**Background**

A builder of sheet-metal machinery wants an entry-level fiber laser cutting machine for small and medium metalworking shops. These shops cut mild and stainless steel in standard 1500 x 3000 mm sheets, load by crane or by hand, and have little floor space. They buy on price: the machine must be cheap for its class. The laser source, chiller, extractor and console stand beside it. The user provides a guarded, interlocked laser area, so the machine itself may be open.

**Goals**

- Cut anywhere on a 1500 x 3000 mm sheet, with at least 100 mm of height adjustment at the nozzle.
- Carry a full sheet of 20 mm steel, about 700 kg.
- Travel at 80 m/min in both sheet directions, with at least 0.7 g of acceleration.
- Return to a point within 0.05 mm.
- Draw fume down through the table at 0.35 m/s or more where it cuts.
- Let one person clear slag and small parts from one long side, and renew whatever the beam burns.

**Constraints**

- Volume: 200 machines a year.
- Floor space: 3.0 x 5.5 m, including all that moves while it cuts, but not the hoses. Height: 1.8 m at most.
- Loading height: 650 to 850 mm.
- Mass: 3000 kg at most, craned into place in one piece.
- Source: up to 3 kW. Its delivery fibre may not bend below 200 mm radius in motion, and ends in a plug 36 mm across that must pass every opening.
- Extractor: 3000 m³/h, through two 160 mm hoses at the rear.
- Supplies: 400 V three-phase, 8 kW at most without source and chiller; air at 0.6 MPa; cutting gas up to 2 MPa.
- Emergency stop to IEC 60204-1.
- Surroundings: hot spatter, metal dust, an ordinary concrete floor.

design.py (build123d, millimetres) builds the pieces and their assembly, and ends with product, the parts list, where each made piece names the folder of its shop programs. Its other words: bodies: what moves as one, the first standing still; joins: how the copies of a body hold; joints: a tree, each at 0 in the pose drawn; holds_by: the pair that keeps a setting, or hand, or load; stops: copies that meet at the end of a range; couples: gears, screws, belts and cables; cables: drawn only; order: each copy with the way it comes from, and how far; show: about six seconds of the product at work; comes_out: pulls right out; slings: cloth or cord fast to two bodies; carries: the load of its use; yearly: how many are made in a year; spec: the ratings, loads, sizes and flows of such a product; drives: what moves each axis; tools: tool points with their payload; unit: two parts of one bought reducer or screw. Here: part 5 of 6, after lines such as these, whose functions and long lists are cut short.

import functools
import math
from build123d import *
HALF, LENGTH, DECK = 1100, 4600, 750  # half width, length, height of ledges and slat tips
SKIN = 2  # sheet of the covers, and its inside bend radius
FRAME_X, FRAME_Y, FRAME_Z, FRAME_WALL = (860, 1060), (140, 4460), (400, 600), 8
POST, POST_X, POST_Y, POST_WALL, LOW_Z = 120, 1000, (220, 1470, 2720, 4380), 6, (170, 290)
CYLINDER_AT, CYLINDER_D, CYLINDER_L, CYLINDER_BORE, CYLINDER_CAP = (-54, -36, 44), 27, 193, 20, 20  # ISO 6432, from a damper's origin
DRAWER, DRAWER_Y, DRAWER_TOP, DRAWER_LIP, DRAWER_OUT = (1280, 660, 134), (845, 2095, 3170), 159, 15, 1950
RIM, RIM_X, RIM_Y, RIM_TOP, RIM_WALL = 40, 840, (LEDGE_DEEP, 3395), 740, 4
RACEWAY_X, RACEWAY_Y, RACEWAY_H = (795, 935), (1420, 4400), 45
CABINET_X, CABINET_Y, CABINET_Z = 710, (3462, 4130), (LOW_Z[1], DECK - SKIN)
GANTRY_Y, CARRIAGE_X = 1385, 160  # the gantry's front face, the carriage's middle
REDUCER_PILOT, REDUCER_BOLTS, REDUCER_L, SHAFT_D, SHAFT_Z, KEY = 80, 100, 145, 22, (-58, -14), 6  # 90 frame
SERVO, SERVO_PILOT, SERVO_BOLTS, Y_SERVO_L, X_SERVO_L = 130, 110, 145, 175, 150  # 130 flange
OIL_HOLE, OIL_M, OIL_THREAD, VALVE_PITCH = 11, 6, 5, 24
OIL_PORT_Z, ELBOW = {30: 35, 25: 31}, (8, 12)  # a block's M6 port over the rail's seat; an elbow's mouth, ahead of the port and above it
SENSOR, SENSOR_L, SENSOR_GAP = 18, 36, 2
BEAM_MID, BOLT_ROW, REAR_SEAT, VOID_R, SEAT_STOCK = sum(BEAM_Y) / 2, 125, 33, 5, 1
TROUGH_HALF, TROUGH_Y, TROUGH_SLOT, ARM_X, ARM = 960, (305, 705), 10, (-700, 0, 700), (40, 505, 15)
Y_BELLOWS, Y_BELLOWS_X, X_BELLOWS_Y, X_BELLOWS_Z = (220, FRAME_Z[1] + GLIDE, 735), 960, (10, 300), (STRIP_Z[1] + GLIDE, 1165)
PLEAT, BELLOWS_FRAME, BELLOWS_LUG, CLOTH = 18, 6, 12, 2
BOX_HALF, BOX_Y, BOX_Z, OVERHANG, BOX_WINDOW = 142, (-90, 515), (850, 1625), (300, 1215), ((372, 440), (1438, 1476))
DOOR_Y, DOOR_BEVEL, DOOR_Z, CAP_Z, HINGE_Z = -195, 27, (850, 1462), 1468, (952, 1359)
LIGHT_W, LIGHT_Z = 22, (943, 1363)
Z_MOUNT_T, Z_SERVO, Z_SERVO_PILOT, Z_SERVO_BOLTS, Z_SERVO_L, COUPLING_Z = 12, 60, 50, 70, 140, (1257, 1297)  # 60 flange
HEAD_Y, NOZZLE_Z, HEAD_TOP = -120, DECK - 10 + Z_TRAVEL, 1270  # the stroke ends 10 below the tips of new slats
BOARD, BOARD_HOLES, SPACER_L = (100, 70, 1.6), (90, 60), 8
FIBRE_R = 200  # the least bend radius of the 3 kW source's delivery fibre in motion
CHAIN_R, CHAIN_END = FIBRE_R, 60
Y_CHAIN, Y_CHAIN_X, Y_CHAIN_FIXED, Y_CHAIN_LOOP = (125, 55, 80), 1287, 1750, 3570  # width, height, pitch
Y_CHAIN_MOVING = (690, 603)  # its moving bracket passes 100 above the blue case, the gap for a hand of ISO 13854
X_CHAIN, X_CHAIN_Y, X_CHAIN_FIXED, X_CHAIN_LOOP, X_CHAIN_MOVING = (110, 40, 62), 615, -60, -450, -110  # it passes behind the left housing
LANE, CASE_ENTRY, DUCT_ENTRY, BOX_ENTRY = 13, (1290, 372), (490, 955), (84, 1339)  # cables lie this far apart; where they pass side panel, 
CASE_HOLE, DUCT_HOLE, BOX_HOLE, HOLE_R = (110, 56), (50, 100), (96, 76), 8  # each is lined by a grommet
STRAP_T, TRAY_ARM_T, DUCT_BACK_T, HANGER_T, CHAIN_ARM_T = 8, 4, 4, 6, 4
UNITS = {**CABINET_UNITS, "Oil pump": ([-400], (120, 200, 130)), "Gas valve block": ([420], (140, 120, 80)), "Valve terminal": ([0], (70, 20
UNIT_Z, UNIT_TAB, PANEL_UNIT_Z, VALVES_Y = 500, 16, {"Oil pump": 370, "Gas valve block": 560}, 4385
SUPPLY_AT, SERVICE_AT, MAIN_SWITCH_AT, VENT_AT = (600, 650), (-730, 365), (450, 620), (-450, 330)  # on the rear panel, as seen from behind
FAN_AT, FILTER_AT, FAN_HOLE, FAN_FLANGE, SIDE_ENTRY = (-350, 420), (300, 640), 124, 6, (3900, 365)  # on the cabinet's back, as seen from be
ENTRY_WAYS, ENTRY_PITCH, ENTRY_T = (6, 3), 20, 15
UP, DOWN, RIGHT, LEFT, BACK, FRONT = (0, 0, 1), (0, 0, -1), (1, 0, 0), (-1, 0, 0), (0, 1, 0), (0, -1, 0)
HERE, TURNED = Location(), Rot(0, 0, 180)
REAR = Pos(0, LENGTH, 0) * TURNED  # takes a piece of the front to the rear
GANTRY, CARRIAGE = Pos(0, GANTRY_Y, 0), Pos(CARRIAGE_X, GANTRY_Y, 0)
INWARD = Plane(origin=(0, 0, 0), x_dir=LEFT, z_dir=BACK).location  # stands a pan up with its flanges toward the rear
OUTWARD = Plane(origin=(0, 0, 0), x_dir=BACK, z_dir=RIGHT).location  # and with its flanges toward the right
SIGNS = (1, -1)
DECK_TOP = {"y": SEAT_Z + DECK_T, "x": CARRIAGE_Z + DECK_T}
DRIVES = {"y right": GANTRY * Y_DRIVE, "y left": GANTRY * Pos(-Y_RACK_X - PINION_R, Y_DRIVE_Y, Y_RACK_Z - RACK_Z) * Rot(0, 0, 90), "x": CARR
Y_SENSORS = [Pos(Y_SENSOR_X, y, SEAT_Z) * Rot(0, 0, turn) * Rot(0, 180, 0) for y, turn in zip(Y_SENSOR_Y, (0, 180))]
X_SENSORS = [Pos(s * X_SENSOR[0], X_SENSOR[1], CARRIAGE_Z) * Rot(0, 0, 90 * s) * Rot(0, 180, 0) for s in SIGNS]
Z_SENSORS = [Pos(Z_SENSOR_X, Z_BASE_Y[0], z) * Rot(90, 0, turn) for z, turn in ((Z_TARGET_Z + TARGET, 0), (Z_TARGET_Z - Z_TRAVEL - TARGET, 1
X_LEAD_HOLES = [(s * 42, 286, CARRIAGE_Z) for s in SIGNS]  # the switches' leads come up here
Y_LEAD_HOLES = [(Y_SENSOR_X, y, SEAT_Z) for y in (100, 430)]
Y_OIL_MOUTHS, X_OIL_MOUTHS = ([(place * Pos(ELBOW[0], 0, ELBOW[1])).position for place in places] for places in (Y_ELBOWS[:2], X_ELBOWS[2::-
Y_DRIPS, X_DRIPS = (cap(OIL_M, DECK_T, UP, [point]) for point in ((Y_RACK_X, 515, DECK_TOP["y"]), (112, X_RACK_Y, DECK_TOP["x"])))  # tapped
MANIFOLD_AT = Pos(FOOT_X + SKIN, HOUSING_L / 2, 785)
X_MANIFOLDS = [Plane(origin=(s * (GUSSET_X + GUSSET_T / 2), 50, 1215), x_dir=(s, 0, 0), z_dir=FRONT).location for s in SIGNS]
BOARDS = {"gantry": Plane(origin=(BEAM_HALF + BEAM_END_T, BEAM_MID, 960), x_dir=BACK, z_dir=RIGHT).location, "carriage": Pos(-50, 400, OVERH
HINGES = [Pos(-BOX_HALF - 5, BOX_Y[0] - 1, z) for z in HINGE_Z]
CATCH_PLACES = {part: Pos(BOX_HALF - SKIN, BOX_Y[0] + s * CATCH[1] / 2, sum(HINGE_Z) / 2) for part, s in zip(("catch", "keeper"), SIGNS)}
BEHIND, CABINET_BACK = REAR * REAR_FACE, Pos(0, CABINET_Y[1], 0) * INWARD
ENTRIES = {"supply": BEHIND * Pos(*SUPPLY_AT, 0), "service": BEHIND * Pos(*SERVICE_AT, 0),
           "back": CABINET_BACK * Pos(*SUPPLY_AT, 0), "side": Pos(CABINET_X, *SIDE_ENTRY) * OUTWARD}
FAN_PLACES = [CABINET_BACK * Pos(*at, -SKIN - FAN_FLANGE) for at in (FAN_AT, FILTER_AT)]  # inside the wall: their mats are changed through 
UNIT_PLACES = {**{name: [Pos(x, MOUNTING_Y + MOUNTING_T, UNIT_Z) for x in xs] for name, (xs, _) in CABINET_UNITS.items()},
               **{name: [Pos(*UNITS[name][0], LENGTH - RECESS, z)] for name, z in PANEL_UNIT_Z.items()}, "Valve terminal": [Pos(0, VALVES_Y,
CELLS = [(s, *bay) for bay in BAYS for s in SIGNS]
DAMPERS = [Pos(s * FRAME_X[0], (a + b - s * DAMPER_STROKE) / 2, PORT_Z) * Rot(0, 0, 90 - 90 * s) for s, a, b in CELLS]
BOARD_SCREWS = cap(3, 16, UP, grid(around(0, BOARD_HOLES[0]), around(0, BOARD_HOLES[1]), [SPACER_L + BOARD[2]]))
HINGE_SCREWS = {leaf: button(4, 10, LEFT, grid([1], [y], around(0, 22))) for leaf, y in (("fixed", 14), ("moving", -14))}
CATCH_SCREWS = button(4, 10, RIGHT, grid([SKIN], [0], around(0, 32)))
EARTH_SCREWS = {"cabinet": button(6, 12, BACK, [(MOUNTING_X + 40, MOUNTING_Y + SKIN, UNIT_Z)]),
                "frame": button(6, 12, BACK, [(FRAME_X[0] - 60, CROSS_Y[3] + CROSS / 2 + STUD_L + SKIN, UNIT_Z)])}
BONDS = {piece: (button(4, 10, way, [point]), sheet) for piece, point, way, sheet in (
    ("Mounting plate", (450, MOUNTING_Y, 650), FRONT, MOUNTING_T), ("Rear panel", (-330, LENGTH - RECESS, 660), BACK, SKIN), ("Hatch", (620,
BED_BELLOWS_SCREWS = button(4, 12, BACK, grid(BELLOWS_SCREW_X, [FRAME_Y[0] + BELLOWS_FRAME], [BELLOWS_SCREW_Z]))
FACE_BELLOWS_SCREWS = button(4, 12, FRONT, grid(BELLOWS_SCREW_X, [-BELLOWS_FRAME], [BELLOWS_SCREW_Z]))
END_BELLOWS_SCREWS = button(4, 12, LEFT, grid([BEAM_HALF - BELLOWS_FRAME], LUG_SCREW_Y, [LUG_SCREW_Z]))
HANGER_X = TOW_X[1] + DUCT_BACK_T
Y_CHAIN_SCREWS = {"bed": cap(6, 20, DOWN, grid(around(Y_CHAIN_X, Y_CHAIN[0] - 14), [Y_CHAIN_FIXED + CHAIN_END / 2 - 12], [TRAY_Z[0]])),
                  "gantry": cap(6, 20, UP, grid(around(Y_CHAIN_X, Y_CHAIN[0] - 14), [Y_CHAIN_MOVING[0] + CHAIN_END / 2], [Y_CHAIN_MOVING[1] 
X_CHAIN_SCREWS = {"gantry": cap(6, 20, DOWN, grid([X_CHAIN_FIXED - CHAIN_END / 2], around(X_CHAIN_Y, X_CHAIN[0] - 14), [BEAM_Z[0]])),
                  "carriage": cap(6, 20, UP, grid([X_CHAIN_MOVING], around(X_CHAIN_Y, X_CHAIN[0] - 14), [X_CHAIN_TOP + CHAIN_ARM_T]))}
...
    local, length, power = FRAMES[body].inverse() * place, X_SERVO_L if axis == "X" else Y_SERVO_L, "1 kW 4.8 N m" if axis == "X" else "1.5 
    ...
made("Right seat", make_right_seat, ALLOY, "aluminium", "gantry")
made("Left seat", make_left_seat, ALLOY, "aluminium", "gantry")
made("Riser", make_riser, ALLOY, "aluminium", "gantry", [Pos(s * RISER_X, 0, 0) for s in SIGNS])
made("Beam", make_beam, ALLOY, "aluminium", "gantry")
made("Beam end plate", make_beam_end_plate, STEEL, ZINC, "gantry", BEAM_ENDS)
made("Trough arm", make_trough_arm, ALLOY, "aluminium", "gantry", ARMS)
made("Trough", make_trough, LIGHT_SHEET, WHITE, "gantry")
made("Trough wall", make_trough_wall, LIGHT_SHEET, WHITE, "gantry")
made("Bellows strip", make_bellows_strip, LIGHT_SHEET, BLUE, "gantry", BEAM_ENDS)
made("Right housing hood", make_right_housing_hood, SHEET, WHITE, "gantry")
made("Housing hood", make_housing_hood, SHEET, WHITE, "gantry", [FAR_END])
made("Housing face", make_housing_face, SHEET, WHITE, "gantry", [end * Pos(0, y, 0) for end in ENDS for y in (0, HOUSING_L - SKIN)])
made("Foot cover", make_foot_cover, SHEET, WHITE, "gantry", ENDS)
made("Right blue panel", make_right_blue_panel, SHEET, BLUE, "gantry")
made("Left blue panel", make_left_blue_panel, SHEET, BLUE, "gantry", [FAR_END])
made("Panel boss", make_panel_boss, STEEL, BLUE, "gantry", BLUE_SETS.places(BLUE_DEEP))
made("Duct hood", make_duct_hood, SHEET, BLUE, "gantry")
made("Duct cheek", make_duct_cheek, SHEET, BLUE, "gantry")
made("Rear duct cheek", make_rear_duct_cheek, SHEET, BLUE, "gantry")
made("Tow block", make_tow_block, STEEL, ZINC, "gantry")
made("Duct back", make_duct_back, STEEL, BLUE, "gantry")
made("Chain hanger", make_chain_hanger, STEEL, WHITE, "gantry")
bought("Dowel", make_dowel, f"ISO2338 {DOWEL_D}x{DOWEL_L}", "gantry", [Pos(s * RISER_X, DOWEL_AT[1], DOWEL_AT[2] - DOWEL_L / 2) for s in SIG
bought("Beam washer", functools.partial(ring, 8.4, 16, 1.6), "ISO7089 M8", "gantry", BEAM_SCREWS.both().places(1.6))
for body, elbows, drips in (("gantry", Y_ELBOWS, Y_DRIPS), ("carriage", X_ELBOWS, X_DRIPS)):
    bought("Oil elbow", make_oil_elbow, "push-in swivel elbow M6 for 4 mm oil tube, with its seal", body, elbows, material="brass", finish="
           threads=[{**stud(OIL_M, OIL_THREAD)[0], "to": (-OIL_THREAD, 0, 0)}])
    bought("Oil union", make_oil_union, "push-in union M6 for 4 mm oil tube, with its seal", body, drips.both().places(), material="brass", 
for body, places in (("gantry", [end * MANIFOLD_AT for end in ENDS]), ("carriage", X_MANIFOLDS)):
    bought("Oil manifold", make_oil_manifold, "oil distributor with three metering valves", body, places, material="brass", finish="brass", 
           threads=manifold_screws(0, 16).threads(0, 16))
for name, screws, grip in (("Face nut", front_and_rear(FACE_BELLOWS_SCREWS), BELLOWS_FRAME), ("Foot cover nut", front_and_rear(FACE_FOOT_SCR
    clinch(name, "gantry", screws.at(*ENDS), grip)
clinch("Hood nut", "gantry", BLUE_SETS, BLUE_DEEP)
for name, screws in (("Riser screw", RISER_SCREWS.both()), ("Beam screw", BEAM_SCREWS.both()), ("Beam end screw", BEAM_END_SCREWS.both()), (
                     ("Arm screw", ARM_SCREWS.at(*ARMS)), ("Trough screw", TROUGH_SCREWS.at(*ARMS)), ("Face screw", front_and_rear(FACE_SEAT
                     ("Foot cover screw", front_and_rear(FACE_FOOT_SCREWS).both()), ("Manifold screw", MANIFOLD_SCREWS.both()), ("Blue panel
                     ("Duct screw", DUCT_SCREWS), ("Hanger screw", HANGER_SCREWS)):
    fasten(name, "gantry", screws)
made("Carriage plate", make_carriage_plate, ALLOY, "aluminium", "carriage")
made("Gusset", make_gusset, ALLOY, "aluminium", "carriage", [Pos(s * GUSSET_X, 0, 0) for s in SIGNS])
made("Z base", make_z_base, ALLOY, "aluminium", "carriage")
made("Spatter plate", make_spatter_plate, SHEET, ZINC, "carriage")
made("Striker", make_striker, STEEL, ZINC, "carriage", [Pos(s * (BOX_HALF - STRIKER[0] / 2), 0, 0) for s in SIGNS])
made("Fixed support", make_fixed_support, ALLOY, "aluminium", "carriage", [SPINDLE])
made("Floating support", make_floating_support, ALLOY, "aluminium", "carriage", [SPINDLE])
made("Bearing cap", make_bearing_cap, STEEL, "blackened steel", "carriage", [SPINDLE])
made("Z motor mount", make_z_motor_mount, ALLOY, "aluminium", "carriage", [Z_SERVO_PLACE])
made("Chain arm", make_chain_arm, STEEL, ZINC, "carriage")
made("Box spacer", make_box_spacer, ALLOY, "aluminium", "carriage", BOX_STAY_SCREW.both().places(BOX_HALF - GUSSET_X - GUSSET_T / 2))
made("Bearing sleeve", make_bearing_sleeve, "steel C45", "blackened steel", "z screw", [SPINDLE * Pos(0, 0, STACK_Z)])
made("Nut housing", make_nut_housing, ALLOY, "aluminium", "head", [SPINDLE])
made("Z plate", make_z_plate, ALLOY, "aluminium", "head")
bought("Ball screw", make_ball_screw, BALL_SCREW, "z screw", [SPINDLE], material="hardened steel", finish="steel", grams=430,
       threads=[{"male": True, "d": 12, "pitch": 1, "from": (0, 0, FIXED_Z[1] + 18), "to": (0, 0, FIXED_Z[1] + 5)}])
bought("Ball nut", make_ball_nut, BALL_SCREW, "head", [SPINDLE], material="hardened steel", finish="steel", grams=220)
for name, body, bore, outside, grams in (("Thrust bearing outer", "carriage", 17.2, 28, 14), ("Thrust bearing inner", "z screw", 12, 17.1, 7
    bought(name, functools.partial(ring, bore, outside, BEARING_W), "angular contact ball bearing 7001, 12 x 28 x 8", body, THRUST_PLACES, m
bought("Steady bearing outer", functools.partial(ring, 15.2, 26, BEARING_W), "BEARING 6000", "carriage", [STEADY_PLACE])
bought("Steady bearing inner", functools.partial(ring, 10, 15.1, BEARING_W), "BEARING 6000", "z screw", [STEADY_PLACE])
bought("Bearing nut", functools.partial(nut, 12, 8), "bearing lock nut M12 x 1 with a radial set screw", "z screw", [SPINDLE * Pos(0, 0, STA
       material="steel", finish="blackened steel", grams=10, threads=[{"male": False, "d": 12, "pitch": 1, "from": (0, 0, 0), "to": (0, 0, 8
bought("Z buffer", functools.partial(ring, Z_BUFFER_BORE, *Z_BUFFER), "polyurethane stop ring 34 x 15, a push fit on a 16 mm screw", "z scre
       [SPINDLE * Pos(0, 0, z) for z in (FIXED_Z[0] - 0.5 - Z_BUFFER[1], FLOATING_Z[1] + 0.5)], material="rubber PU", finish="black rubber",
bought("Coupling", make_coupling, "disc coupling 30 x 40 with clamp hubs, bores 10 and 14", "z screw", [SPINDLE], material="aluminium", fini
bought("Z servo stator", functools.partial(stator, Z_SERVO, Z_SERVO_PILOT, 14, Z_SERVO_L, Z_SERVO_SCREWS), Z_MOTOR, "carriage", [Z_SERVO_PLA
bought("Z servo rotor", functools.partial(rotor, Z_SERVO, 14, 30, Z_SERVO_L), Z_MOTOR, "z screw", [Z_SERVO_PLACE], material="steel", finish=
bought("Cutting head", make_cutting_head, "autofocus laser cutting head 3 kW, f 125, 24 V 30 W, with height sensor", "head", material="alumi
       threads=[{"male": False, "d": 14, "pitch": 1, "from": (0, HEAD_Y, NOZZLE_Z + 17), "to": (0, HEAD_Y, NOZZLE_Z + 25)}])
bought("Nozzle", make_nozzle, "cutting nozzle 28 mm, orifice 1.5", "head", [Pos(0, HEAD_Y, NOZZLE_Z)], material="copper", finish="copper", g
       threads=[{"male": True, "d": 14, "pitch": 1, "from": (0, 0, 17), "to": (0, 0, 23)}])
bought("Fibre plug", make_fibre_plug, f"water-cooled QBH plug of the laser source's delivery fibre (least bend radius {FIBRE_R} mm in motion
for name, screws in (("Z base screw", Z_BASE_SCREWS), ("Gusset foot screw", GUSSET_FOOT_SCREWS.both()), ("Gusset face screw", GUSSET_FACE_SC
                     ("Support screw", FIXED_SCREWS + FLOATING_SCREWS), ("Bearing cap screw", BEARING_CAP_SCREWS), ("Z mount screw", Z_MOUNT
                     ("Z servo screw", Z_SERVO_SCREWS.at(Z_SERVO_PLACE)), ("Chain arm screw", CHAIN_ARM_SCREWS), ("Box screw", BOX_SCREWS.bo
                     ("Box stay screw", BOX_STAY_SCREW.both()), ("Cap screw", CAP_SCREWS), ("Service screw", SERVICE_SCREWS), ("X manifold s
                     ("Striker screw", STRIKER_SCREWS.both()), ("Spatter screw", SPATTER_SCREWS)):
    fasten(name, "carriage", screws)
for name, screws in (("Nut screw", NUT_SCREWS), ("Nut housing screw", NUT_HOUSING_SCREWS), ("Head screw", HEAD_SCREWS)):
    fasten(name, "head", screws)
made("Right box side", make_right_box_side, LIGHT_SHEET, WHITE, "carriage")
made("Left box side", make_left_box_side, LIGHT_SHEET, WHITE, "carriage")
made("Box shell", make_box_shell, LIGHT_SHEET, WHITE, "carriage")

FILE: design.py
made("Cap", make_cap, LIGHT_SHEET, BLUE, "carriage")
made("Cap lid", make_cap_lid, LIGHT_SHEET, BLUE, "carriage")
made("Service cover", make_service_cover, LIGHT_SHEET, WHITE, "carriage")
made("Door", make_door, LIGHT_SHEET, BLUE, "door")
bought("Light bar", make_light_bar, "LED status light bar 24 V 4 W, self-adhesive", "door", material="PC", finish="white plastic", grams=120)
for leaf, body in (("fixed", "carriage"), ("moving", "door")):
    bought(f"Hinge {leaf} leaf", functools.partial(hinge_leaf, leaf), "torque hinge 40 x 44, 0.8 N m, opens 100 degrees", body, HINGES, material="zinc", finish="black paint", grams=25)
    fasten("Hinge screw", body, HINGE_SCREWS[leaf].at(*HINGES))
    clinch("Hinge nut", body, HINGE_SCREWS[leaf].at(*HINGES), 4)
for part, body, what, material, finish, grams in (("catch", "carriage", "magnetic door catch 25 N with two M4 inserts", "PA6", "black plastic", 14),
                                                  ("keeper", "door", "steel keeper for a magnetic catch", "steel", ZINC, 95)):
    bought(f"Door {part}", make_catch, what, body, [CATCH_PLACES[part]], material=material, finish=finish, grams=grams, threads=CATCH_SCREWS.threads(SKIN, 12))
    fasten("Catch screw", body, CATCH_SCREWS.at(CATCH_PLACES[part]))
clinch("Cap nut", "carriage", CAP_SCREWS, SKIN)
clinch("Service nut", "carriage", SERVICE_SCREWS, SKIN)
clinch("Chain arm nut", "carriage", CHAIN_ARM_SCREWS, CHAIN_ARM_T)
clinch("Bellows nut", "carriage", BOX_BELLOWS_SCREWS.both(), BELLOWS_FRAME)
clinch("Board nut", "carriage", BOARD_SCREWS.at(BOARDS["carriage"]), SPACER_L + BOARD[2])
made("Terminal board", make_terminal_board, "FR4", "green")
for body, place in BOARDS.items():
    use("Terminal board", body, [place * Pos(0, 0, SPACER_L)])
    bought("Board spacer", functools.partial(ring, 3.2, 6, SPACER_L), "nylon spacer 3.2 x 6 x 8", body, BOARD_SCREWS.at(place).places(SPACER_L + BOARD[2]), material="PA6", finish="white plastic", grams=0.2)
    fasten("Board screw", body, BOARD_SCREWS.at(place))

for name, body, hole, wall, place in (("Case grommet", "bed", CASE_HOLE, 2 * SKIN, Pos(HALF + SKIN, *CASE_ENTRY) * OUTWARD),
                                      ("Duct grommet", "gantry", DUCT_HOLE, DUCT_BACK_T, Pos(HANGER_X, *DUCT_ENTRY) * OUTWARD),
                                      ("Box grommet", "carriage", BOX_HOLE, SKIN, Pos(BOX_ENTRY[0], BOX_Y[1], BOX_ENTRY[1]) * INWARD)):
    bought(name, functools.partial(grommet, hole, wall), f"oblong cable grommet {hole[0]} x {hole[1]} for a wall of {wall} mm", body, [place], material="rubber EPDM", finish="black rubber")

# Bellows and chains are fast to two bodies, and each is listed with one of them
for end, (a, b) in BELLOWS_Y.items():
    bought(f"Pleated bellows {end}", functools.partial(bed_bellows, end), f"pleated way cover, flame-resistant coated fabric, {end} of the bed", "gantry",
           [Pos(s * Y_BELLOWS_X, a - GANTRY_Y, 0) for s in SIGNS], material="fabric", finish="black fabric", grams=2200)

for side, (a, b) in BELLOWS_X.items():
    bought(f"Pleated bellows {side}", functools.partial(beam_bellows, side), f"pleated way cover, flame-resistant coated fabric, {side} of the beam", "carriage",
           [Pos(a - CARRIAGE_X, 0, 0)], material="fabric", finish="black fabric", grams=1600)
fasten("Bed bellows screw", "bed", BED_BELLOWS_SCREWS.both().at(HERE, REAR))
fasten("Face bellows screw", "gantry", front_and_rear(FACE_BELLOWS_SCREWS).both())
fasten("End bellows screw", "gantry", END_BELLOWS_SCREWS.both())
fasten("Box bellows screw", "carriage", BOX_BELLOWS_SCREWS.both())
for name, kind, links, bracket, sets, arm, grams in (("long", "45 x 105 inside, 46 links and 2 reverse links", make_long_chain, make_long_chain_bracket, Y_CHAIN_SCREWS, HANGER_T, 8500),
                                                     ("cross", "30 x 90 inside, 23 links", make_cross_chain, make_cross_chain_bracket, X_CHAIN_SCREWS, CHAIN_ARM_T, 2200)):
    what, ((fixed, anchor), (moving, tow)) = f"nylon drag chain {kind}, R{CHAIN_R}, with dividers, locking end brackets and strain-relief combs", sets.items()
    bought(f"Cable drag chain {name}", links, what, fixed, material="PA6", finish="#3c3b40 plastic", grams=grams, threads=anchor.threads(SKIN, anchor.length + 3))
    bought(f"Chain bracket {name}", bracket, what, moving, material="PA6", finish="#3c3b40 plastic", grams=120, threads=tow.threads(arm, tow.length + 3))
    fasten("Chain screw", fixed, anchor)
    fasten("Chain screw", moving, tow)


def copies(name):
    piece = MAKERS[name]()
    return [place * piece for _, place in COPIES[name]]


def all_of(*names):
    return [f"{name}-{k + 1}" for name in names for k in range(len(COPIES[name]))]


BODIES = {}
for name, placed in COPIES.items():
    for copy, (body, _) in zip(all_of(name), placed):
        BODIES.setdefault(body, []).append(copy)


# ================================================================ cables, tubes and the fibre
# Rails: 400 V three-phase, 16 A, from the mains cord through main switch, breaker and filter; the contactor passes it to the four drives.
#        24 V, 10 A, from the power supply behind the filter: controller, safety relay, fan, oil pump, gas and air valves, both terminal boards, Z brake.
# Y motors, 5.4 A (16 A peak): a Y drive each, 4 x 1.5 mm2.  X motor, 3.5 A (11 A): X drive, 4 x 1.5 mm2.
# Z motor, 1.6 A (4.9 A), and its brake, 0.3 A: Z drive and its brake output, 4 x 0.75 + 2 x 0.5 mm2.  Each encoder: its drive, by a shielded cable.
# Y limit switches: the gantry's terminal board.  X and Z limit switches and the light bar: the carriage's.  Each board: the controller, by a trunk.
#        A tripped switch is latched, and quick-stops its axis.
# Protective earth: from the mains cord to a stud of its own in the cabinet, and from there to the filter, the drives, the motors' cables,
#        the frame and the three loose plates round the mains.
# Focus motor and height sensor: the controller.  Fan: the power supply.  Pump, gas valves and valve terminal: outputs of the controller.
# Stop button, the console's stop button and key switch: both channels of the safety relay. At once it inhibits the laser, shuts the gas and has the
#        drives brake at peak current (0.07 s from full speed); 0.5 s later it drops their STO and the contactor: stop category 1 of IEC 60204-1.
#        If the mains fail, the X and Y drives short their motors through their dynamic brakes.
# Laser source: fired by the controller through the laser control lead; the interlock lead joins it, the chiller and the area's guard to the safety relay.
# Water: from the chiller through the fibre's plug, then through the head, and back.
# Gas: nitrogen and oxygen join behind a check valve each, so that neither backs into the other's valves; one tube leads to the head.
# Air, 0.6 MPa: a valve of the terminal for each damper's cylinder; the controller opens the two dampers of the bay in which it cuts.
#        The throttles in a cylinder's elbows set its speed.
# Oil: from the pump to four manifolds, and from these to the X and Y blocks and racks. Z is greased by hand, behind the door.
# The fibre lies in the outer lane, on the chains' neutral axis, and bends to no less than FIBRE_R anywhere.
CABLES = []


def cable(d, *legs, finish="black rubber"):
    """legs: lists of (body, point, direction), with points in the product's frame."""
    CABLES.append({"d": d, "finish": finish, "through": [[body, tuple(Vector(p)), tuple(Vector(w).normalized())] for leg in legs for body, p, w in leg]})


def leg(body, *stations):
    """Stations (point, direction) in the frame of the body's unit."""
    return [(body, FRAMES.get(body, HERE).position + Vector(p), w) for p, w in stations]


def lane(stations, a, b):
    """One cable of a bundle: a lanes across it, and b layers off its middle."""
    return [(body, FRAMES.get(body, HERE).position + Vector(p) + (Vector(across) * a + Vector(w).normalized().cross(Vector(across)) * b) * LANE, w) for body, p, w, across in stations]


def spot(place, *point):
    return (place * Pos(*point)).position


def terminal(name, across=0, up=1, k=0):
    width, height, depth = UNITS[name][1]
    return spot(UNIT_PLACES[name][k], across * width / 4, depth, up * height / 4)


def leaving(name, *where):
    return leg("bed", (terminal(name, *where), BACK))


def jumper(d, start, end, **look):
    """A loop between two terminals of the cabinet."""
    cable(d, leg("bed", (start, BACK), (((start.X + end.X) / 2, max(start.Y, end.Y) + min(45, max(4 * d, (end - start).length / 2)), (start.Z + end.Z) / 2), (end.X - start.X, 0, end.Z - start.Z)), (end, FRONT)), **look)


def entering(entry, a, b):
    """Inward through one way of an entry frame, counted across and up from its middle."""
    place = ENTRIES[entry]
    return leg("bed", *[(spot(place, a * ENTRY_PITCH, b * ENTRY_PITCH, z), -place.z_axis.direction) for z in (ENTRY_T + 10, -10)])


def reverse(stations):
    return [(body, p, -Vector(w)) for body, p, w in stations[::-1]]


def supplied(a, b):
    """From behind the machine, over the cross duct and into the cabinet."""
    return entering("supply", a, b) + entering("back", a, b)


def bend(body, start, way, toward, radius, angles=(0, 45, 90)):
    """Stations round an arc that leaves start along way."""
    way, toward = Vector(way).normalized(), Vector(toward).normalized()
    turns = [math.radians(angle) for angle in angles]
    return leg(body, *[(Vector(start) + (way * math.sin(t) + toward * (1 - math.cos(t))) * radius, way * math.cos(t) + toward * math.sin(t)) for t in turns])


def arriving(point, way=FRONT):
    return leg("bed", (point, way))


def through_chain(fixed, moving, place, run, across, start, loop, end):
    """Stations along a chain's lower run, round its loop and back. place gives the point for a distance along run, and a height."""
    way = sum(run)
    turn, length = chain_loop((way * start[0], start[1]), way * loop, (way * end[0], end[1]))
    heading = lambda a: Vector(run) * math.cos(a) + Vector(UP) * math.sin(a)
    on_loop = lambda a: place(loop + way * CHAIN_R * math.sin(a), start[1] + CHAIN_R * (1 - math.cos(a)))
    stations = [(fixed, place(u, start[1]), run) for u in (start[0], start[0] + way * 100, loop - way * 100)]
    stations += [(fixed, on_loop(turn * k / 6), heading(turn * k / 6)) for k in range(7)]
    stations += [(body, on_loop(turn) + heading(turn) * length * share_, heading(turn)) for body, share_ in ((fixed, 0.1), (fixed, 0.35), (moving, 0.65), (moving, 0.9))]
    return [(body, point + FRAMES.get(fixed, HERE).position - FRAMES.get(body, HERE).position, w, across) for body, point, w in stations]


RACEWAY = (sum(RACEWAY_X) / 2, LOW_Z[1] + 24)
TURN, DUCT_TURN, BOX_TURN = FIBRE_R - 10, FIBRE_R - 30, FIBRE_R - 25  # of the middle lane; the fibre lies outside it
RUN_Y, DUCT_LEVEL, QUARTER = CASE_ENTRY[0] + TURN, DUCT_ENTRY[1] + 15, (0, 22.5, 45, 67.5, 90)
FROM_CABINET = [("bed", (RACEWAY[0], SIDE_ENTRY[0] - 165, SIDE_ENTRY[1] + 5), FRONT, RIGHT)]
FROM_REAR = [("bed", (RACEWAY[0], CABINET_Y[1] + 20, SERVICE_AT[1] - 5), FRONT, RIGHT), ("bed", (RACEWAY[0], SIDE_ENTRY[0] - 20, RACEWAY[1]), FRONT, RIGHT)]
TO_CASE = [("bed", (RACEWAY[0], 3480, RACEWAY[1]), FRONT, RIGHT),
           ("bed", (RACEWAY[0], RUN_Y, RACEWAY[1]), FRONT, RIGHT), ("bed", (RACEWAY[0] + TURN, *CASE_ENTRY), RIGHT, BACK),
           ("bed", (Y_CHAIN_X - TURN, *CASE_ENTRY), RIGHT, BACK)]
INTO_HOUSING = [(body, p - GANTRY.position, w, Vector(FRONT).cross(w)) for body, p, w in bend("gantry", (Y_CHAIN_X, DUCT_ENTRY[0], DUCT_LEVEL - DUCT_TURN), UP, LEFT, DUCT_TURN, QUARTER)]
TO_GANTRY = TO_CASE + [
    ("bed", (Y_CHAIN_X, RUN_Y, Y_CHAIN_START[1]), BACK, LEFT),
    *through_chain("bed", "gantry", lambda y, z: Vector(Y_CHAIN_X, y, z), BACK, LEFT, Y_CHAIN_START, Y_CHAIN_LOOP, Y_CHAIN_END),
    *[(body, p - GANTRY.position, w, LEFT) for body, p, w in bend("gantry", (Y_CHAIN_X, Y_CHAIN_MOVING[0], Y_CHAIN_END[1]), FRONT, UP, FIBRE_R, QUARTER)],
    *INTO_HOUSING[:-1]]

PAST_MOTOR = [INTO_HOUSING[-1], ("gantry", (TROUGH_HALF, DUCT_ENTRY[0], DUCT_LEVEL), LEFT, DOWN)]
CROSS_CHAIN = [
    ("gantry", (360, X_CHAIN_Y, X_CHAIN_START[1] + 6), LEFT, FRONT), ("gantry", (X_CHAIN_FIXED + 20, X_CHAIN_Y, X_CHAIN_START[1]), LEFT, FRONT),
    *through_chain("gantry", "carriage", lambda x, z: Vector(x, X_CHAIN_Y, z), LEFT, FRONT, X_CHAIN_START, X_CHAIN_LOOP, X_CHAIN_END)]
CLIMB = Vector(FRONT).rotate(Axis.X, -35)  # from the bracket through the white box's back; cable ties hold the bundle to this arc
TO_CARRIAGE = CROSS_CHAIN + [(body, p - CARRIAGE.position, w, Vector(FRONT).rotate(Axis((0, 0, 0), Vector(RIGHT).cross(CLIMB)), w.get_angle(Vector(RIGHT))))
                             for body, p, w in bend("carriage", (X_CHAIN_MOVING + CHAIN_END / 2, X_CHAIN_Y, X_CHAIN_END[1]), RIGHT, CLIMB, BOX_TURN, QUARTER)]


def wired(a, b, *where):
    """From a terminal, out through the cabinet's side and into the raceway, in the lane a, b."""
    return leaving(*where) + reverse(entering("side", a, b)) + lane(FROM_CABINET, a, b)


def piped(a, b):
    """In through the rear panel and along the raceway, past the cabinet, in the lane a, b."""
    return entering("service", max(-3 - a, -2.5), b) + lane(FROM_REAR, a, b)


def to_carriage(a, b):
    """b: 0 or -1, the two layers that go on through the cross chain."""
    return lane(TO_GANTRY + PAST_MOTOR, a, b) + lane(TO_CARRIAGE, a, b + 0.5)


def plug(drive, k):
    return spot(DRIVES[drive], SIGNS[k] * PLUG_X * SERVO, 0, REDUCER_L + (X_SERVO_L if drive == "x" else Y_SERVO_L) + PLUG_H)


def socket(body, k):
    """On a terminal board: 0 is the trunk's, 1 to 5 those of switches and light."""
    return spot(FRAMES[body] * BOARDS[body], *SOCKETS[k], SPACER_L + BOARD[2] + 7) - FRAMES[body].position


POWER, ENCODER, WATER = dict(finish="orange rubber"), dict(finish="dark grey rubber"), dict(finish="blue rubber")
for k, (d, look) in enumerate(((10, POWER), (7, ENCODER))):
    right, left, cross = plug("y right", k), plug("y left", k) - GANTRY.position, plug("x", k) - CARRIAGE.position
    cable(d, wired(k - 2.5, 1, "Y servo drive", 0, -SIGNS[k], 1), lane(TO_GANTRY, k - 2.5, 1), leg("gantry", ((1135 - 12 * k, DUCT_ENTRY[0] - LANE, 1050), UP), ((1085, 440 - 20 * k, 1125), (-1, -1, 0))),
          [("gantry", right, DOWN)], **look)
    cable(d, wired(k - 0.5, 1, "Y servo drive", 0, -SIGNS[k], 0), lane(TO_GANTRY + PAST_MOTOR, k - 0.5, 1),
          leg("gantry", ((700, 350 + LANE * k, 860), LEFT), ((-760, 350 + LANE * k, 860), LEFT), ((-900, 350 + LANE * k, 1020), UP), ((-970, 370, 1115 + LANE * k), LEFT), (left, DOWN)), **look)
    cable(d, wired(2.5, -k, "X servo drive", 0, -SIGNS[k]), to_carriage(2.5, -k), leg("carriage", ((70 - LANE * k, 390, 1470), (0, -0.4, 1)), ((cross.X, 240, 1560), FRONT), (cross, DOWN)), **look)
    upright = spot(Z_SERVO_PLACE, SIGNS[k] * PLUG_X * Z_SERVO, 0, Z_SERVO_L + PLUG_H)
    cable(d - 2 + k, wired(1.5, -k, "Z servo drive", 0, -SIGNS[k]), to_carriage(1.5, -k),
          leg("carriage", ((85 - LANE * k, 410, 1480), (0, -0.2, 1)), ((60 - LANE * k, 280, 1585), FRONT), ((upright.X, 40, 1560), FRONT), (upright, DOWN)), **look)


def over_to_head(x, port, top):
    """Hangs in a free loop from the white box to the head, with slack for the Z stroke."""
    return leg("carriage", ((x, 280, top), FRONT), ((x, 40, top), FRONT), ((max(port[0], 50) if port[0] > 0 else port[0], port[1] - 10, 1440), DOWN)) + leg("head", (port, DOWN))


# The fibre climbs through the white box, and arches over both motors to the head. The arch opens as the head goes down.
FIBRE = lane(TO_GANTRY + PAST_MOTOR + TO_CARRIAGE, -2.5, 0)
FOOT, ARCH_Z = FIBRE[-1][1] - CARRIAGE.position, HEAD_TOP + FIBRE_PLUG_L + 10
ARCH = bend("carriage", (0, HEAD_Y, ARCH_Z), UP, (FOOT.X, FOOT.Y - HEAD_Y, 0), FIBRE_R, (30, 60, 90, 120))
cable(8, piped(-2.5, 0), FIBRE, reverse(ARCH), leg("head", ((0, HEAD_Y, ARCH_Z), DOWN), ((0, HEAD_Y, HEAD_TOP + FIBRE_PLUG_L), DOWN)), finish="yellow rubber")
PLUG_OUT, PLUG_IN = ((x, HEAD_Y + y, HEAD_TOP + z) for x, y, z in PLUG_PORTS)
for k, port in enumerate((PLUG_IN, HEAD_PORTS["water out"])):
    cable(6, piped(-1.5, -k), to_carriage(-1.5, -k), over_to_head(85 + 32 * k, port, 1570), **WATER)
cable(6, bend("head", PLUG_OUT, UP, Vector(HEAD_PORTS["water in"][:2]) - Vector(PLUG_OUT[:2]), 21),
      leg("head", ((*HEAD_PORTS["water in"][:2], PLUG_OUT[2]), DOWN), (HEAD_PORTS["water in"], DOWN)), **WATER)
cable(10, leaving("Gas valve block", 1, -1), leg("bed", ((600, 4720, 450), (1, 0, -0.6))), piped(-0.5, 0), to_carriage(-0.5, 0), over_to_head(85, HEAD_PORTS["gas"], 1610), finish="white rubber")
cable(7, wired(-0.5, -1, "Motion controller", 1, -1), to_carriage(-0.5, -1), over_to_head(80, HEAD_PORTS["focus"], 1560))
cable(6, wired(0.5, -1, "Motion controller", 0.3, -1), to_carriage(0.5, -1), over_to_head(120, HEAD_PORTS["height"], 1555))
TRUNK = socket("carriage", 0)
cable(8, wired(0.5, 0, "Motion controller", -0.3, -1), to_carriage(0.5, 0), leg("carriage", ((20, 390, 1360), LEFT), (TRUNK, DOWN)))
TRUNK = socket("gantry", 0)
cable(8, wired(1.5, 1, "Motion controller", -1, -1), lane(TO_GANTRY, 1.5, 1), leg("gantry", ((1125, 425, TRUNK.Z + 12), FRONT), ((1165, 200, TRUNK.Z), FRONT), (TRUNK, LEFT)))
OIL, INLET = dict(finish="clear rubber"), MANIFOLD_AT.position + Vector(8, 53, 0)
cable(4, leaving("Oil pump", 1, -1), leg("bed", ((-280, 4720, 260), (1, -0.5, -0.3)), ((-100, 4580, 235), RIGHT), ((620, 4580, 235), RIGHT), ((770, 4640, 340), UP)), piped(2.5, 1), lane(TO_GANTRY, 2.5, 1),
      leg("gantry", ((1120, 490, 880), DOWN), ((1080, 510, 785), LEFT), ((920, 510, 785), LEFT), (INLET, FRONT)), **OIL)


def up_to_trough(s, k):
    """From the face of a gantry manifold, between beam and motor, on to the trough's floor."""
    return [((s * (INLET.X + 8), INLET.Y - 20 - 10 * k, INLET.Z), (s, 0, 0)), ((s * 945, 312, 800), (s, 0, 0.3)), ((s * 978, 318, 840), UP), ((s * 940, 324 + 8 * k, 868), (-s, 0, 0))]


def oil_valve(manifold, k):
    return spot(manifold, 8, (k - 1) * VALVE_PITCH, -23)


cable(4, leg("gantry", *up_to_trough(1, 0), *[(p, -Vector(w)) for p, w in up_to_trough(-1, 0)[::-1]]), **OIL)
X_INLET = spot(X_MANIFOLDS[0], 8, 53, 0)
cable(4, leg("gantry", *up_to_trough(1, 1), ((600, 665, 862), LEFT)), lane(TO_CARRIAGE, -2.5, 0.8), leg("carriage", ((108, 340, 1350), FRONT), ((108, 110, 1350), FRONT), (X_INLET + Vector(4, 0, 0), DOWN)), **OIL)
cable(4, leg("carriage", (X_INLET - Vector(4, 0, 0), UP), ((X_INLET.X - 4, X_INLET.Y, 1300), UP), ((50, X_INLET.Y + 10, 1345), LEFT), ((-50, X_INLET.Y + 10, 1345), LEFT),
             ((-X_INLET.X, X_INLET.Y, X_INLET.Z), DOWN)), **OIL)
for s in SIGNS:
    handed = lambda stations: [((s * p[0], p[1], p[2]), (s * w[0], w[1], w[2])) for p, w in stations]
    for k, (x, y, z) in enumerate([*Y_OIL_MOUTHS, Y_DRIPS.seats[0][0] + Vector(UP) * ELBOW[1]]):
        start = tuple(oil_valve(MANIFOLD_AT, k))
        on_the_way = (((start[0] + x) / 2 - 25 * (k == 2), (start[1] + y) / 2, 735), (x - start[0], y - start[1], 0))
        cable(4, leg("gantry", *handed([(start, DOWN), on_the_way, ((x, y, DECK_TOP["y"] + 16), DOWN), ((x, y, z), DOWN)])), **OIL)
    for k, (x, y, z) in enumerate([X_DRIPS.seats[0][0] + Vector(UP) * ELBOW[1], *X_OIL_MOUTHS]):
        loop = ([], [((105, 190, 1215), BACK)], [((108, 108, 1213), (-0.5, 1, 0)), ((60, 88, 1195), (-0.6, -1, -0.4))])[k]
        cable(4, leg("carriage", *handed([(tuple(oil_valve(X_MANIFOLDS[0], k)), BACK), *loop, ((x, y, DECK_TOP["x"] + 16), DOWN), ((x, y, z), DOWN)])), **OIL)
BUTTON_BACK, KEY_BACK = (spot(place, 0, 0, -42) for place in CONTROLS)
cable(6, wired(-2.5, -1, "Safety relay", 0, -1), lane(TO_CASE, -2.5, -1), leg("bed", ((1235, 1290, 352), RIGHT), (BUTTON_BACK, FRONT)))
cable(4, leg("bed", (BUTTON_BACK + Vector(0, 0, 8), BACK), ((1220, 1275, 425), LEFT), (KEY_BACK, FRONT)))
for k, (place, (x, y, z)) in enumerate(zip(Y_SENSORS, Y_LEAD_HOLES)):
    end, void = socket("gantry", k + 1), BEAM_MID - SIGNS[k] * 40
    cable(4, leg("gantry", (spot(place, 0, SENSOR_L - SENSOR / 2, 9), (0, SIGNS[k], 0)), ((x, y - SIGNS[k] * 14, z - 13), (0, SIGNS[k], 0)), ((x, y, z), UP), ((x, y, z + 25), UP),
                 ((x - 20 * k, (y + void) / 2, 750), (0, SIGNS[k], 0.3)), ((985, void, 770), RIGHT), ((1125, void, 770), RIGHT), ((1160, end.Y, 900), UP), (end, LEFT)))
for k, (place, (x, y, z)) in enumerate(zip(X_SENSORS, X_LEAD_HOLES)):
    start, end = spot(place, 0, SENSOR_L - SENSOR / 2, 9), socket("carriage", k + 1)
    cable(4, leg("carriage", (start, (-SIGNS[k], 0, 0)), ((SIGNS[k] * 24, start.Y + 30, start.Z - 2), BACK), ((SIGNS[k] * 26, y - 26, z - 12), (SIGNS[k] * 0.3, 1, 0)), ((x, y, z), UP), ((x, y, 1230), UP),
                 ((end.X, 370, 1285), BACK), (end, DOWN)))
for k, place in enumerate(Z_SENSORS):
    start, end = spot(place, 0, SENSOR_L - SENSOR / 2, 9), socket("carriage", k + 3)
    cable(4, leg("carriage", (start, (0, 0, SIGNS[k])), (start + Vector(15, 0, 18 * SIGNS[k]), RIGHT), ((120 + 5 * k, start.Y, start.Z + 20 * (2 - 2 * k)), UP),
                 ((120 + 5 * k, start.Y, start.Z + 20 * (4 - 2 * k)), UP), ((120 + 5 * k, start.Y, 1290), UP),
                 ((110, 20, 1335), BACK), ((100, 250, 1335), BACK), ((end.X, 380, 1295), (-0.5, 1, -0.3)), (end, DOWN)))
cable(4, leg("door", ((0, DOOR_Y + 6, LIGHT_Z[1] + 10), UP), ((-80, -160, 1420), (-1, 0.6, 0))), leg("carriage", ((-120, -60, 1420), BACK), ((-115, 300, 1330), BACK), (socket("carriage", 5), DOWN)))
SWITCH_BACK, FAN_BACK = spot(BEHIND, *MAIN_SWITCH_AT, -60), spot(FAN_PLACES[0], 0, 0, -36)
cable(15, entering("supply", -2.5, 1), leg("bed", ((-550, 4470, 668), FRONT), ((-500, 4420, 650), (1, 0, -0.3)), ((SWITCH_BACK.X, 4470, 633), BACK), (SWITCH_BACK + Vector(0, 0, 12), BACK)))
cable(12, leg("bed", (SWITCH_BACK + Vector(12, 0, -6), FRONT), ((SWITCH_BACK.X + 12, 4380, 620), FRONT)), entering("back", -2.5, 0), arriving(terminal("Circuit breaker")))
EARTH, FRAME_EARTH = (screws.places(SKIN / 2)[0].position + Vector(UP) * 8 for screws in EARTH_SCREWS.values())
PE = dict(finish="green-yellow rubber")
cable(6, leg("bed", (SWITCH_BACK + Vector(-12, 0, -6), FRONT), ((SWITCH_BACK.X - 12, 4400, 620), FRONT)), entering("back", -2.5, -1),
      leg("bed", ((-380, 3950, 630), RIGHT), ((560, 3800, 625), (1, -1, 0)), ((EARTH.X, EARTH.Y + 50, 570), (0, -1, -1)), (EARTH, DOWN)), **PE)
BELOW_EARTH = (EARTH - Vector(UP) * 16, DOWN), ((EARTH.X - 10, 3620, 440), BACK)
cable(6, leg("bed", *BELOW_EARTH, ((500, 3760, 420), LEFT), ((-200, 3760, 420), LEFT), (terminal("Mains filter", 1, -1), FRONT)), **PE)
cable(6, leg("bed", *BELOW_EARTH, ((EARTH.X - 10, 3780, 380), BACK)), reverse(entering("side", -2.5, 0)),
      leg("bed", ((790, 3790, 400), (0, -1, 0.5)), ((FRAME_EARTH.X, FRAME_EARTH.Y + 50, 560), FRONT), (FRAME_EARTH, DOWN)), **PE)
BOND = {piece: spot(screws.places(sheet + 0.5)[0], 0, 0, 0) + Vector(RIGHT) * 4.5 for piece, (screws, sheet) in BONDS.items()}
FROM_EARTH = (EARTH, UP), ((EARTH.X - 10, EARTH.Y + 50, 600), (-0.3, 0.5, 1))
for piece, way_there in (("Mounting plate", leg("bed", ((560, 3550, 660), LEFT))),
                         ("Hatch", leg("bed", ((560, 3720, 680), LEFT), ((540, 3640, 700), (1, -1, 0)), ((660, 3590, 725), (0, -1, 0.4)))),
                         ("Rear panel", leg("bed", ((500, 3900, 660), LEFT), ((-400, 3980, 670), LEFT)) + reverse(entering("back", -2.5, 1)) + leg("bed", ((-290, 4500, 670), BACK)))):
    cable(4, leg("bed", *FROM_EARTH), way_there, leg("bed", (BOND[piece], Vector(LEFT) + BONDS[piece][0].seats[0][1] / 2)), **PE)
for a, b, unit_, across in ((-1.5, 1, "Motion controller", 1), (-1.5, 0, "Motion controller", 0.6), (-0.5, 1, "Safety relay", 0), (-0.5, 0, "Safety relay", -0.5)):
    cable(7, supplied(a, b), arriving(terminal(unit_, across)))  # console, laser control, interlock, the console's stop button
for across in SIGNS:
    cable(10, leaving("Gas valve block", across), leg("bed", (terminal("Gas valve block", across) + Vector(0, 60, 0), BACK)), finish="white rubber")  # nitrogen and oxygen
cable(6, leaving("Motion controller", -0.3), reverse(entering("side", 2.5, 1)), leg("bed", ((790, 4020, 385), BACK), ((760, 4200, 385), BACK)), reverse(entering("service", 2.5, 1)),
      leg("bed", ((540, 4730, 440), (-1, 0, 0.5))), arriving(terminal("Gas valve block", -1, -1)))
cable(5, leaving("Motion controller", -0.6), reverse(supplied(0.5, -1)), leg("bed", ((-510, 4750, 500), (1, 0, -1))), arriving(terminal("Oil pump")))
VALVES = UNIT_PLACES["Valve terminal"][0]
cable(6, leaving("Motion controller", -0.8), reverse(entering("back", -1.5, -1)), leg("bed", ((-300, 4330, 690), RIGHT), (terminal("Valve terminal", 0, -1), DOWN)))
AIR = dict(finish="light blue rubber")
cable(8, entering("service", 1.5, 1), leg("bed", ((690, 4490, 480), UP), ((600, 4480, 640), LEFT), ((220, VALVES_Y, 635), LEFT), (spot(VALVES, 0, 35, UNITS["Valve terminal"][1][1] / 2), LEFT)), **AIR)
# The dampers' tubes lie one above another in the slot between the table's rim and the bellows.
for cell, cylinder in enumerate(CYLINDERS):
    for j, along in enumerate(CYLINDER_PORT_Z):
        s, k, port = CELLS[cell][0], 2 * (cell // 2) + j, spot(cylinder, 0, 0, along) + Vector(UP) * CYLINDER_D / 2
        x, y, z, inlet = s * (RIM_X + 5), 4260 + 6 * k, FRAME_Z[1] + 28 - 5 * k, spot(VALVES, -UNITS["Valve terminal"][1][0] / 2, 15, s * (85 - 14 * k))
        cable(4, leg("bed", (port, UP), (((x + port.X) / 2, port.Y, FRAME_Z[1] - 14), (s, 0, 0)), ((x, port.Y, FRAME_Z[1] + 2), UP), ((x, port.Y + 70, z), BACK), ((x, y - 80, z), BACK), ((x - s * 80, y, FRAME_Z[1] + 3), (-s, 0, 0)),
                     ((inlet.X + s * 50, y, FRAME_Z[1] + 3), (-s, 0, 0)), (inlet, BACK)), **AIR)
cable(4, leaving("Power supply", -1, -1), leg("bed", ((FAN_BACK.X, 3980, FAN_AT[1]), BACK), (FAN_BACK, BACK)))
for d, start, end in (
        (10, ("Circuit breaker", 0, -1), ("Mains filter", 0, -1)), (10, ("Mains filter", -1), ("Contactor", 0)), (7, ("Mains filter", 1), ("Power supply", 0)),
        (10, ("Contactor", 0, -1), ("Y servo drive", 1, 1, 1)), (9, ("Y servo drive", -1, 1, 1), ("Y servo drive", 1)), (9, ("Y servo drive", -1), ("X servo drive", 1)),
        (7, ("X servo drive", -1), ("Z servo drive", 1)), (5, ("Power supply", 1, -1), ("Safety relay", -1, -1)), (5, ("Power supply", 0, -1), ("Motion controller", -1)),
        (5, ("Safety relay", -1), ("Contactor", 1)), (5, ("Safety relay", 1), ("Z servo drive", -1)), (6, ("Motion controller", 0.3), ("Z servo drive", -1, -1)),
        (6, ("Z servo drive", 1, -1), ("X servo drive", -1, -1)), (6, ("X servo drive", 1, -1), ("Y servo drive", -1, -1)), (6, ("Y servo drive", 1, -1), ("Y servo drive", -1, -1, 1)),
        (5, ("Safety relay", 1, -1), ("Motion controller", -0.6, -1)), (5, ("Safety relay", 0.5), ("Motion controller", 0)), (5, ("Power supply", 1), ("Z servo drive", 0)),
        (4, ("Z servo drive", -0.5), ("X servo drive", 0)), (4, ("X servo drive", 0.5), ("Y servo drive", 0)), (4, ("Y servo drive", 0.5), ("Y servo drive", 0, 1, 1))):
    jumper(d, terminal(*start), terminal(*end))


# ================================================================ joins and order of assembly
def some(name, *numbers):
    return [f"{name}-{n}" for n in numbers]


def share(name, k, of):
    """The k-th of so many equal shares of a piece's copies."""
    names = all_of(name)
    return names[k * len(names) // of:(k + 1) * len(names) // of]


def on_body(name, body):
    return [copy for copy in all_of(name) if copy in BODIES[body]]

def at_end(name, k):
    """The copies at the gantry's right (0) or left (1) end."""
    return [copy for copy, (_, place) in zip(all_of(name), COPIES[name]) if SIGNS[k] * place.position.X > 0]


def place_of(copy):
    name, _, number = copy.rpartition("-")
    return COPIES[name][int(number) - 1][1]


def nearest(copy, others):
    return min(others, key=lambda other: (place_of(other).position - place_of(copy).position).length)


def put(names, way=UP, travel=300):
    return [{"put": list(names), "from": tuple(Vector(way)), "travel": travel}]


def led(names, *path):
    return [{"put": list(names), "path": list(path)}]


def each_along(names, way, travel):
    """Each from the side that its own z (way 1) or -z points to."""
    ways = {}
    for copy in names:
        ways.setdefault(tuple(round(way * v, 3) + 0 for v in place_of(copy).z_axis.direction), []).append(copy)
    return [step for w, group in ways.items() for step in put(group, w, travel)]


def screwed(*names):
    """Piece names or lists of copies."""
    groups = [all_of(name) if isinstance(name, str) else name for name in names]
    return [step for group in groups for step in each_along(group, 1, int(PIECES[group[0].rpartition("-")[0]]["bought"].rpartition("x")[2]) + 12)]


def aside(name, first, steps, way=UP, travel=400, path=None):
    """Built on the bench, starting with first, then fitted."""
    fitted = led([f"@{name}"], *path) if path else put([f"@{name}"], way, travel)
    return [{"group": name, "steps": [{"put": list(first)}, *steps]}, *fitted]


JOINS = []


def join(names, others, how="weld"):
    JOINS.extend([a, b, how] for a in names for b in others)


def welded(names, to, way=UP, travel=300):
    join(names, to)
    return put(names, way, travel)


def clinched(names, sheet):
    join(names, [sheet], "press")  # the sheet flows into the nut's groove
    return each_along(names, 1, 10)


def ladder(k):
    """One side of the frame."""
    s, top = SIGNS[k], [f"{('Right', 'Left')[k]} side tube-1"]
    posts, lows = share("Post", k, 2), share("Low tube", k, 2) + share("Long low tube", k, 2)
    steps = welded(posts, top, DOWN)
    for low, pair in zip(lows, zip(posts, posts[1:])):
        steps += welded([low], pair, (s, 0, 0))
    for plate, post in zip(share("Foot plate", k, 2), posts):
        steps += welded([plate], [post], DOWN)
    for pad in share("Rail pad", k, 2) + share("Rack pad", k, 2):
        steps += welded([pad], top)
    for plate, way in zip(some("Tube end plate", k + 1, 4 - k), (FRONT, BACK)):
        steps += welded([plate], top, way)
    for copy in [c for c in all_of("Stud", "Sill lug") if s * place_of(c).position.X > sum(FRAME_X) / 2]:
        _, y, z = place_of(copy).position
        post = nearest(copy, posts)
        bay = sum(y > station for station in POST_Y[1:3])
        steps += welded([copy], top if z > FRAME_Z[0] else [post] if abs(y - place_of(post).position.Y) < POST / 2 else [lows[bay]], (s, 0, 0), 100)
    return top, steps


def bed_frame():
    (right, right_steps), (left, left_steps) = ladder(0), ladder(1)
    crosses = ["End tube-1", *all_of("Cross tube"), "End tube-2"]
    steps = [{"put": right}, *right_steps, *welded([*crosses, "Cross duct-1"], right, LEFT)]
    for k, low in enumerate(all_of("Low cross tube")):
        steps += welded([low], [f"Post-{k + 1}"], LEFT)
        join([low], [f"Post-{k + 5}"])
    join([*crosses, "Cross duct-1"], left)
    steps += aside("left side", left, left_steps, LEFT)
    steps += welded(all_of("Spigot"), ["Cross duct-1"], BACK) + welded(all_of("Stud")[-1:], crosses[-1:], BACK, 100) + welded(all_of("Bearer"), all_of("Long low tube"), DOWN)
    spines = all_of("Spine", "Short spine")
    for spine, pair in zip(spines, zip(crosses, crosses[1:])):
        steps += welded([spine], pair)
    steps += welded(["Raceway-1"], some("Low cross tube", 2, 3), BACK, 3300) + welded(["Raceway-2"], ["Raceway-1", "Low cross tube-4"], BACK, 1800)
    sides = all_of("Hopper side", "Short hopper side")
    for cell in range(len(CELLS)):
        bay, k = divmod(cell, 2)
        for plate, tube_ in zip(some("Hopper end", 2 * cell + 1, 2 * cell + 2) + sides[2 * cell:2 * cell + 2], (crosses[bay], crosses[bay + 1], (right, left)[k][0], spines[bay])):
            steps += welded([plate], [tube_], UP, 500)
    for k, tube_ in enumerate((right, left)):
        steps += welded(share("Lifting lug", k, 2) + all_of("Cylinder bracket")[k::2], tube_, (-SIGNS[k], 0, 0), 100)
    for bay, floor in enumerate(all_of("Hopper floor", "Short hopper floor")):
        runners = share("Runner", bay, 3)
        steps += welded(runners, [(share("Low tube", k, 2) + share("Long low tube", k, 2))[bay] for k in (0, 1)], DOWN, 70)
        steps += welded([floor, f"Drawer stop-{bay + 1}"], runners, DOWN, 100)
    return steps + put(all_of("Foot lock nut"), DOWN, 20) + put(all_of("Levelling foot"), DOWN, 120) + each_along(all_of("Drawer magnet"), 1, 20)


def dampers():
    """A damper goes in under its bracket. Its cylinder then drops into both forks, with the nuts loose on it."""
    steps = []
    for k in range(len(DAMPERS)):
        one, forward = lambda name: share(name, k, len(DAMPERS)), -CYLINDERS[k].z_axis.direction
        inward = -DAMPERS[k].x_axis.direction
        steps += led(one("Damper"), tuple(inward * 22), (0, 0, -43), tuple(inward * 80), (0, 0, 250)) + each_along(one("Guide screw"), 1, 25)
        bench = put(one("Cylinder nut"), forward, 180) + [step for rod_nut in one("Rod nut") for step in put([rod_nut], forward, 25)]
        steps += aside(f"cylinder {k + 1}", one("Damper cylinder") + one("Damper piston"), bench, UP, 100)
    return steps + put(["Valve terminal-1"], UP, 100) + screwed("Valve screw")


def drawers():
    steps = []
    for k, drawer in enumerate(all_of("Drawer")):
        one = lambda name: share(name, k, 3)
        bench = welded(one("Drawer end"), [drawer]) + welded(one("Drawer handle"), one("Drawer end")[1:], LEFT, 200)
        steps += aside(drawer.lower(), [drawer], bench + put(one("Castor fork") + one("Castor wheel"), DOWN, 100) + screwed(one("Castor screw")), LEFT, DRAWER_OUT)
    return steps


def table():
    sides, ends = all_of("Side rim"), ["Front rim-1", "Rear rim-1"]
    bench = welded(sides, ends[:1], BACK) + welded(ends[1:], sides, BACK)
    for k, (end, inward) in enumerate(zip(ends, (BACK, FRONT))):
        bench += welded(share("Table lug", k, 2), share("Side rim", k, 2), DOWN) + welded(share("Comb holder", k, 2), [end], inward, 100)
    guards = all_of("Spine guard", "Short spine guard", "Cross guard")
    for ridge, tube_ in zip(guards, all_of("Spine", "Short spine", "Cross tube")):
        join([ridge], [tube_], "rests")
    join(all_of("Comb"), all_of("Cross tube", "Comb holder"), "rests")
    return put(guards) + aside("table", ends[:1], bench) + screwed("Table screw") + put(all_of("Comb"))


def stops(body):
    steps = put(on_body("Stop", body)) + screwed(on_body("Stop screw", body)) + each_along(on_body("Buffer", body), 1, 20)
    return steps + put(on_body("Target nut", body), UP, 50) + screwed("Y target" if body == "bed" else "X target")


def drive(k, away):
    """A reducer and its motor go on their plate; the pinion then drops through the deck and slides into mesh."""
    one, axis = lambda name: share(name, k, 3), "X" if k == 2 else "Y"
    motor = some(f"{axis} servo stator", k % 2 + 1) + some(f"{axis} servo rotor", k % 2 + 1)
    join(motor[1:], one("Reducer input"), "clamp")
    steps = put(one("Reducer housing") + one("Reducer output") + one("Reducer input")) + screwed(one("Reducer screw"))
    steps += put(one("Key"), place_of(one("Key")[0]).y_axis.direction, 30) + put(one("Pinion"), DOWN, 80) + put(one("Pinion washer"), DOWN, 30) + screwed(one("Pinion screw"))
    steps += put(motor, UP, 100) + screwed(one("Servo screw"))
    steps = aside(f"drive {k + 1}", one("Motor plate"), steps, path=(tuple(Vector(away) * 6), (0, 0, 300)))
    steps += put(one("Clamp washer"), UP, 30) + screwed(one("Clamp screw")) + put(one("Jack block"), away, 60) + screwed(one("Jack block screw"))
    return steps + put(one("Jack nut"), away, 20) + screwed(one("Jack screw"))


def switches(first, last):
    numbers = range(first, last + 1)
    return each_along(some("Limit switch", *numbers), 1, 40) + screwed(some("Switch screw", *[2 * n - k for n in numbers for k in (1, 0)]))


def board(body, way):
    return put(on_body("Board spacer", body), way, 20) + put(on_body("Terminal board", body), way, 30) + screwed(on_body("Board screw", body))


def elbows(body):
    return [step for elbow in on_body("Oil elbow", body) for step in put([elbow], place_of(elbow).x_axis.direction, 15)]
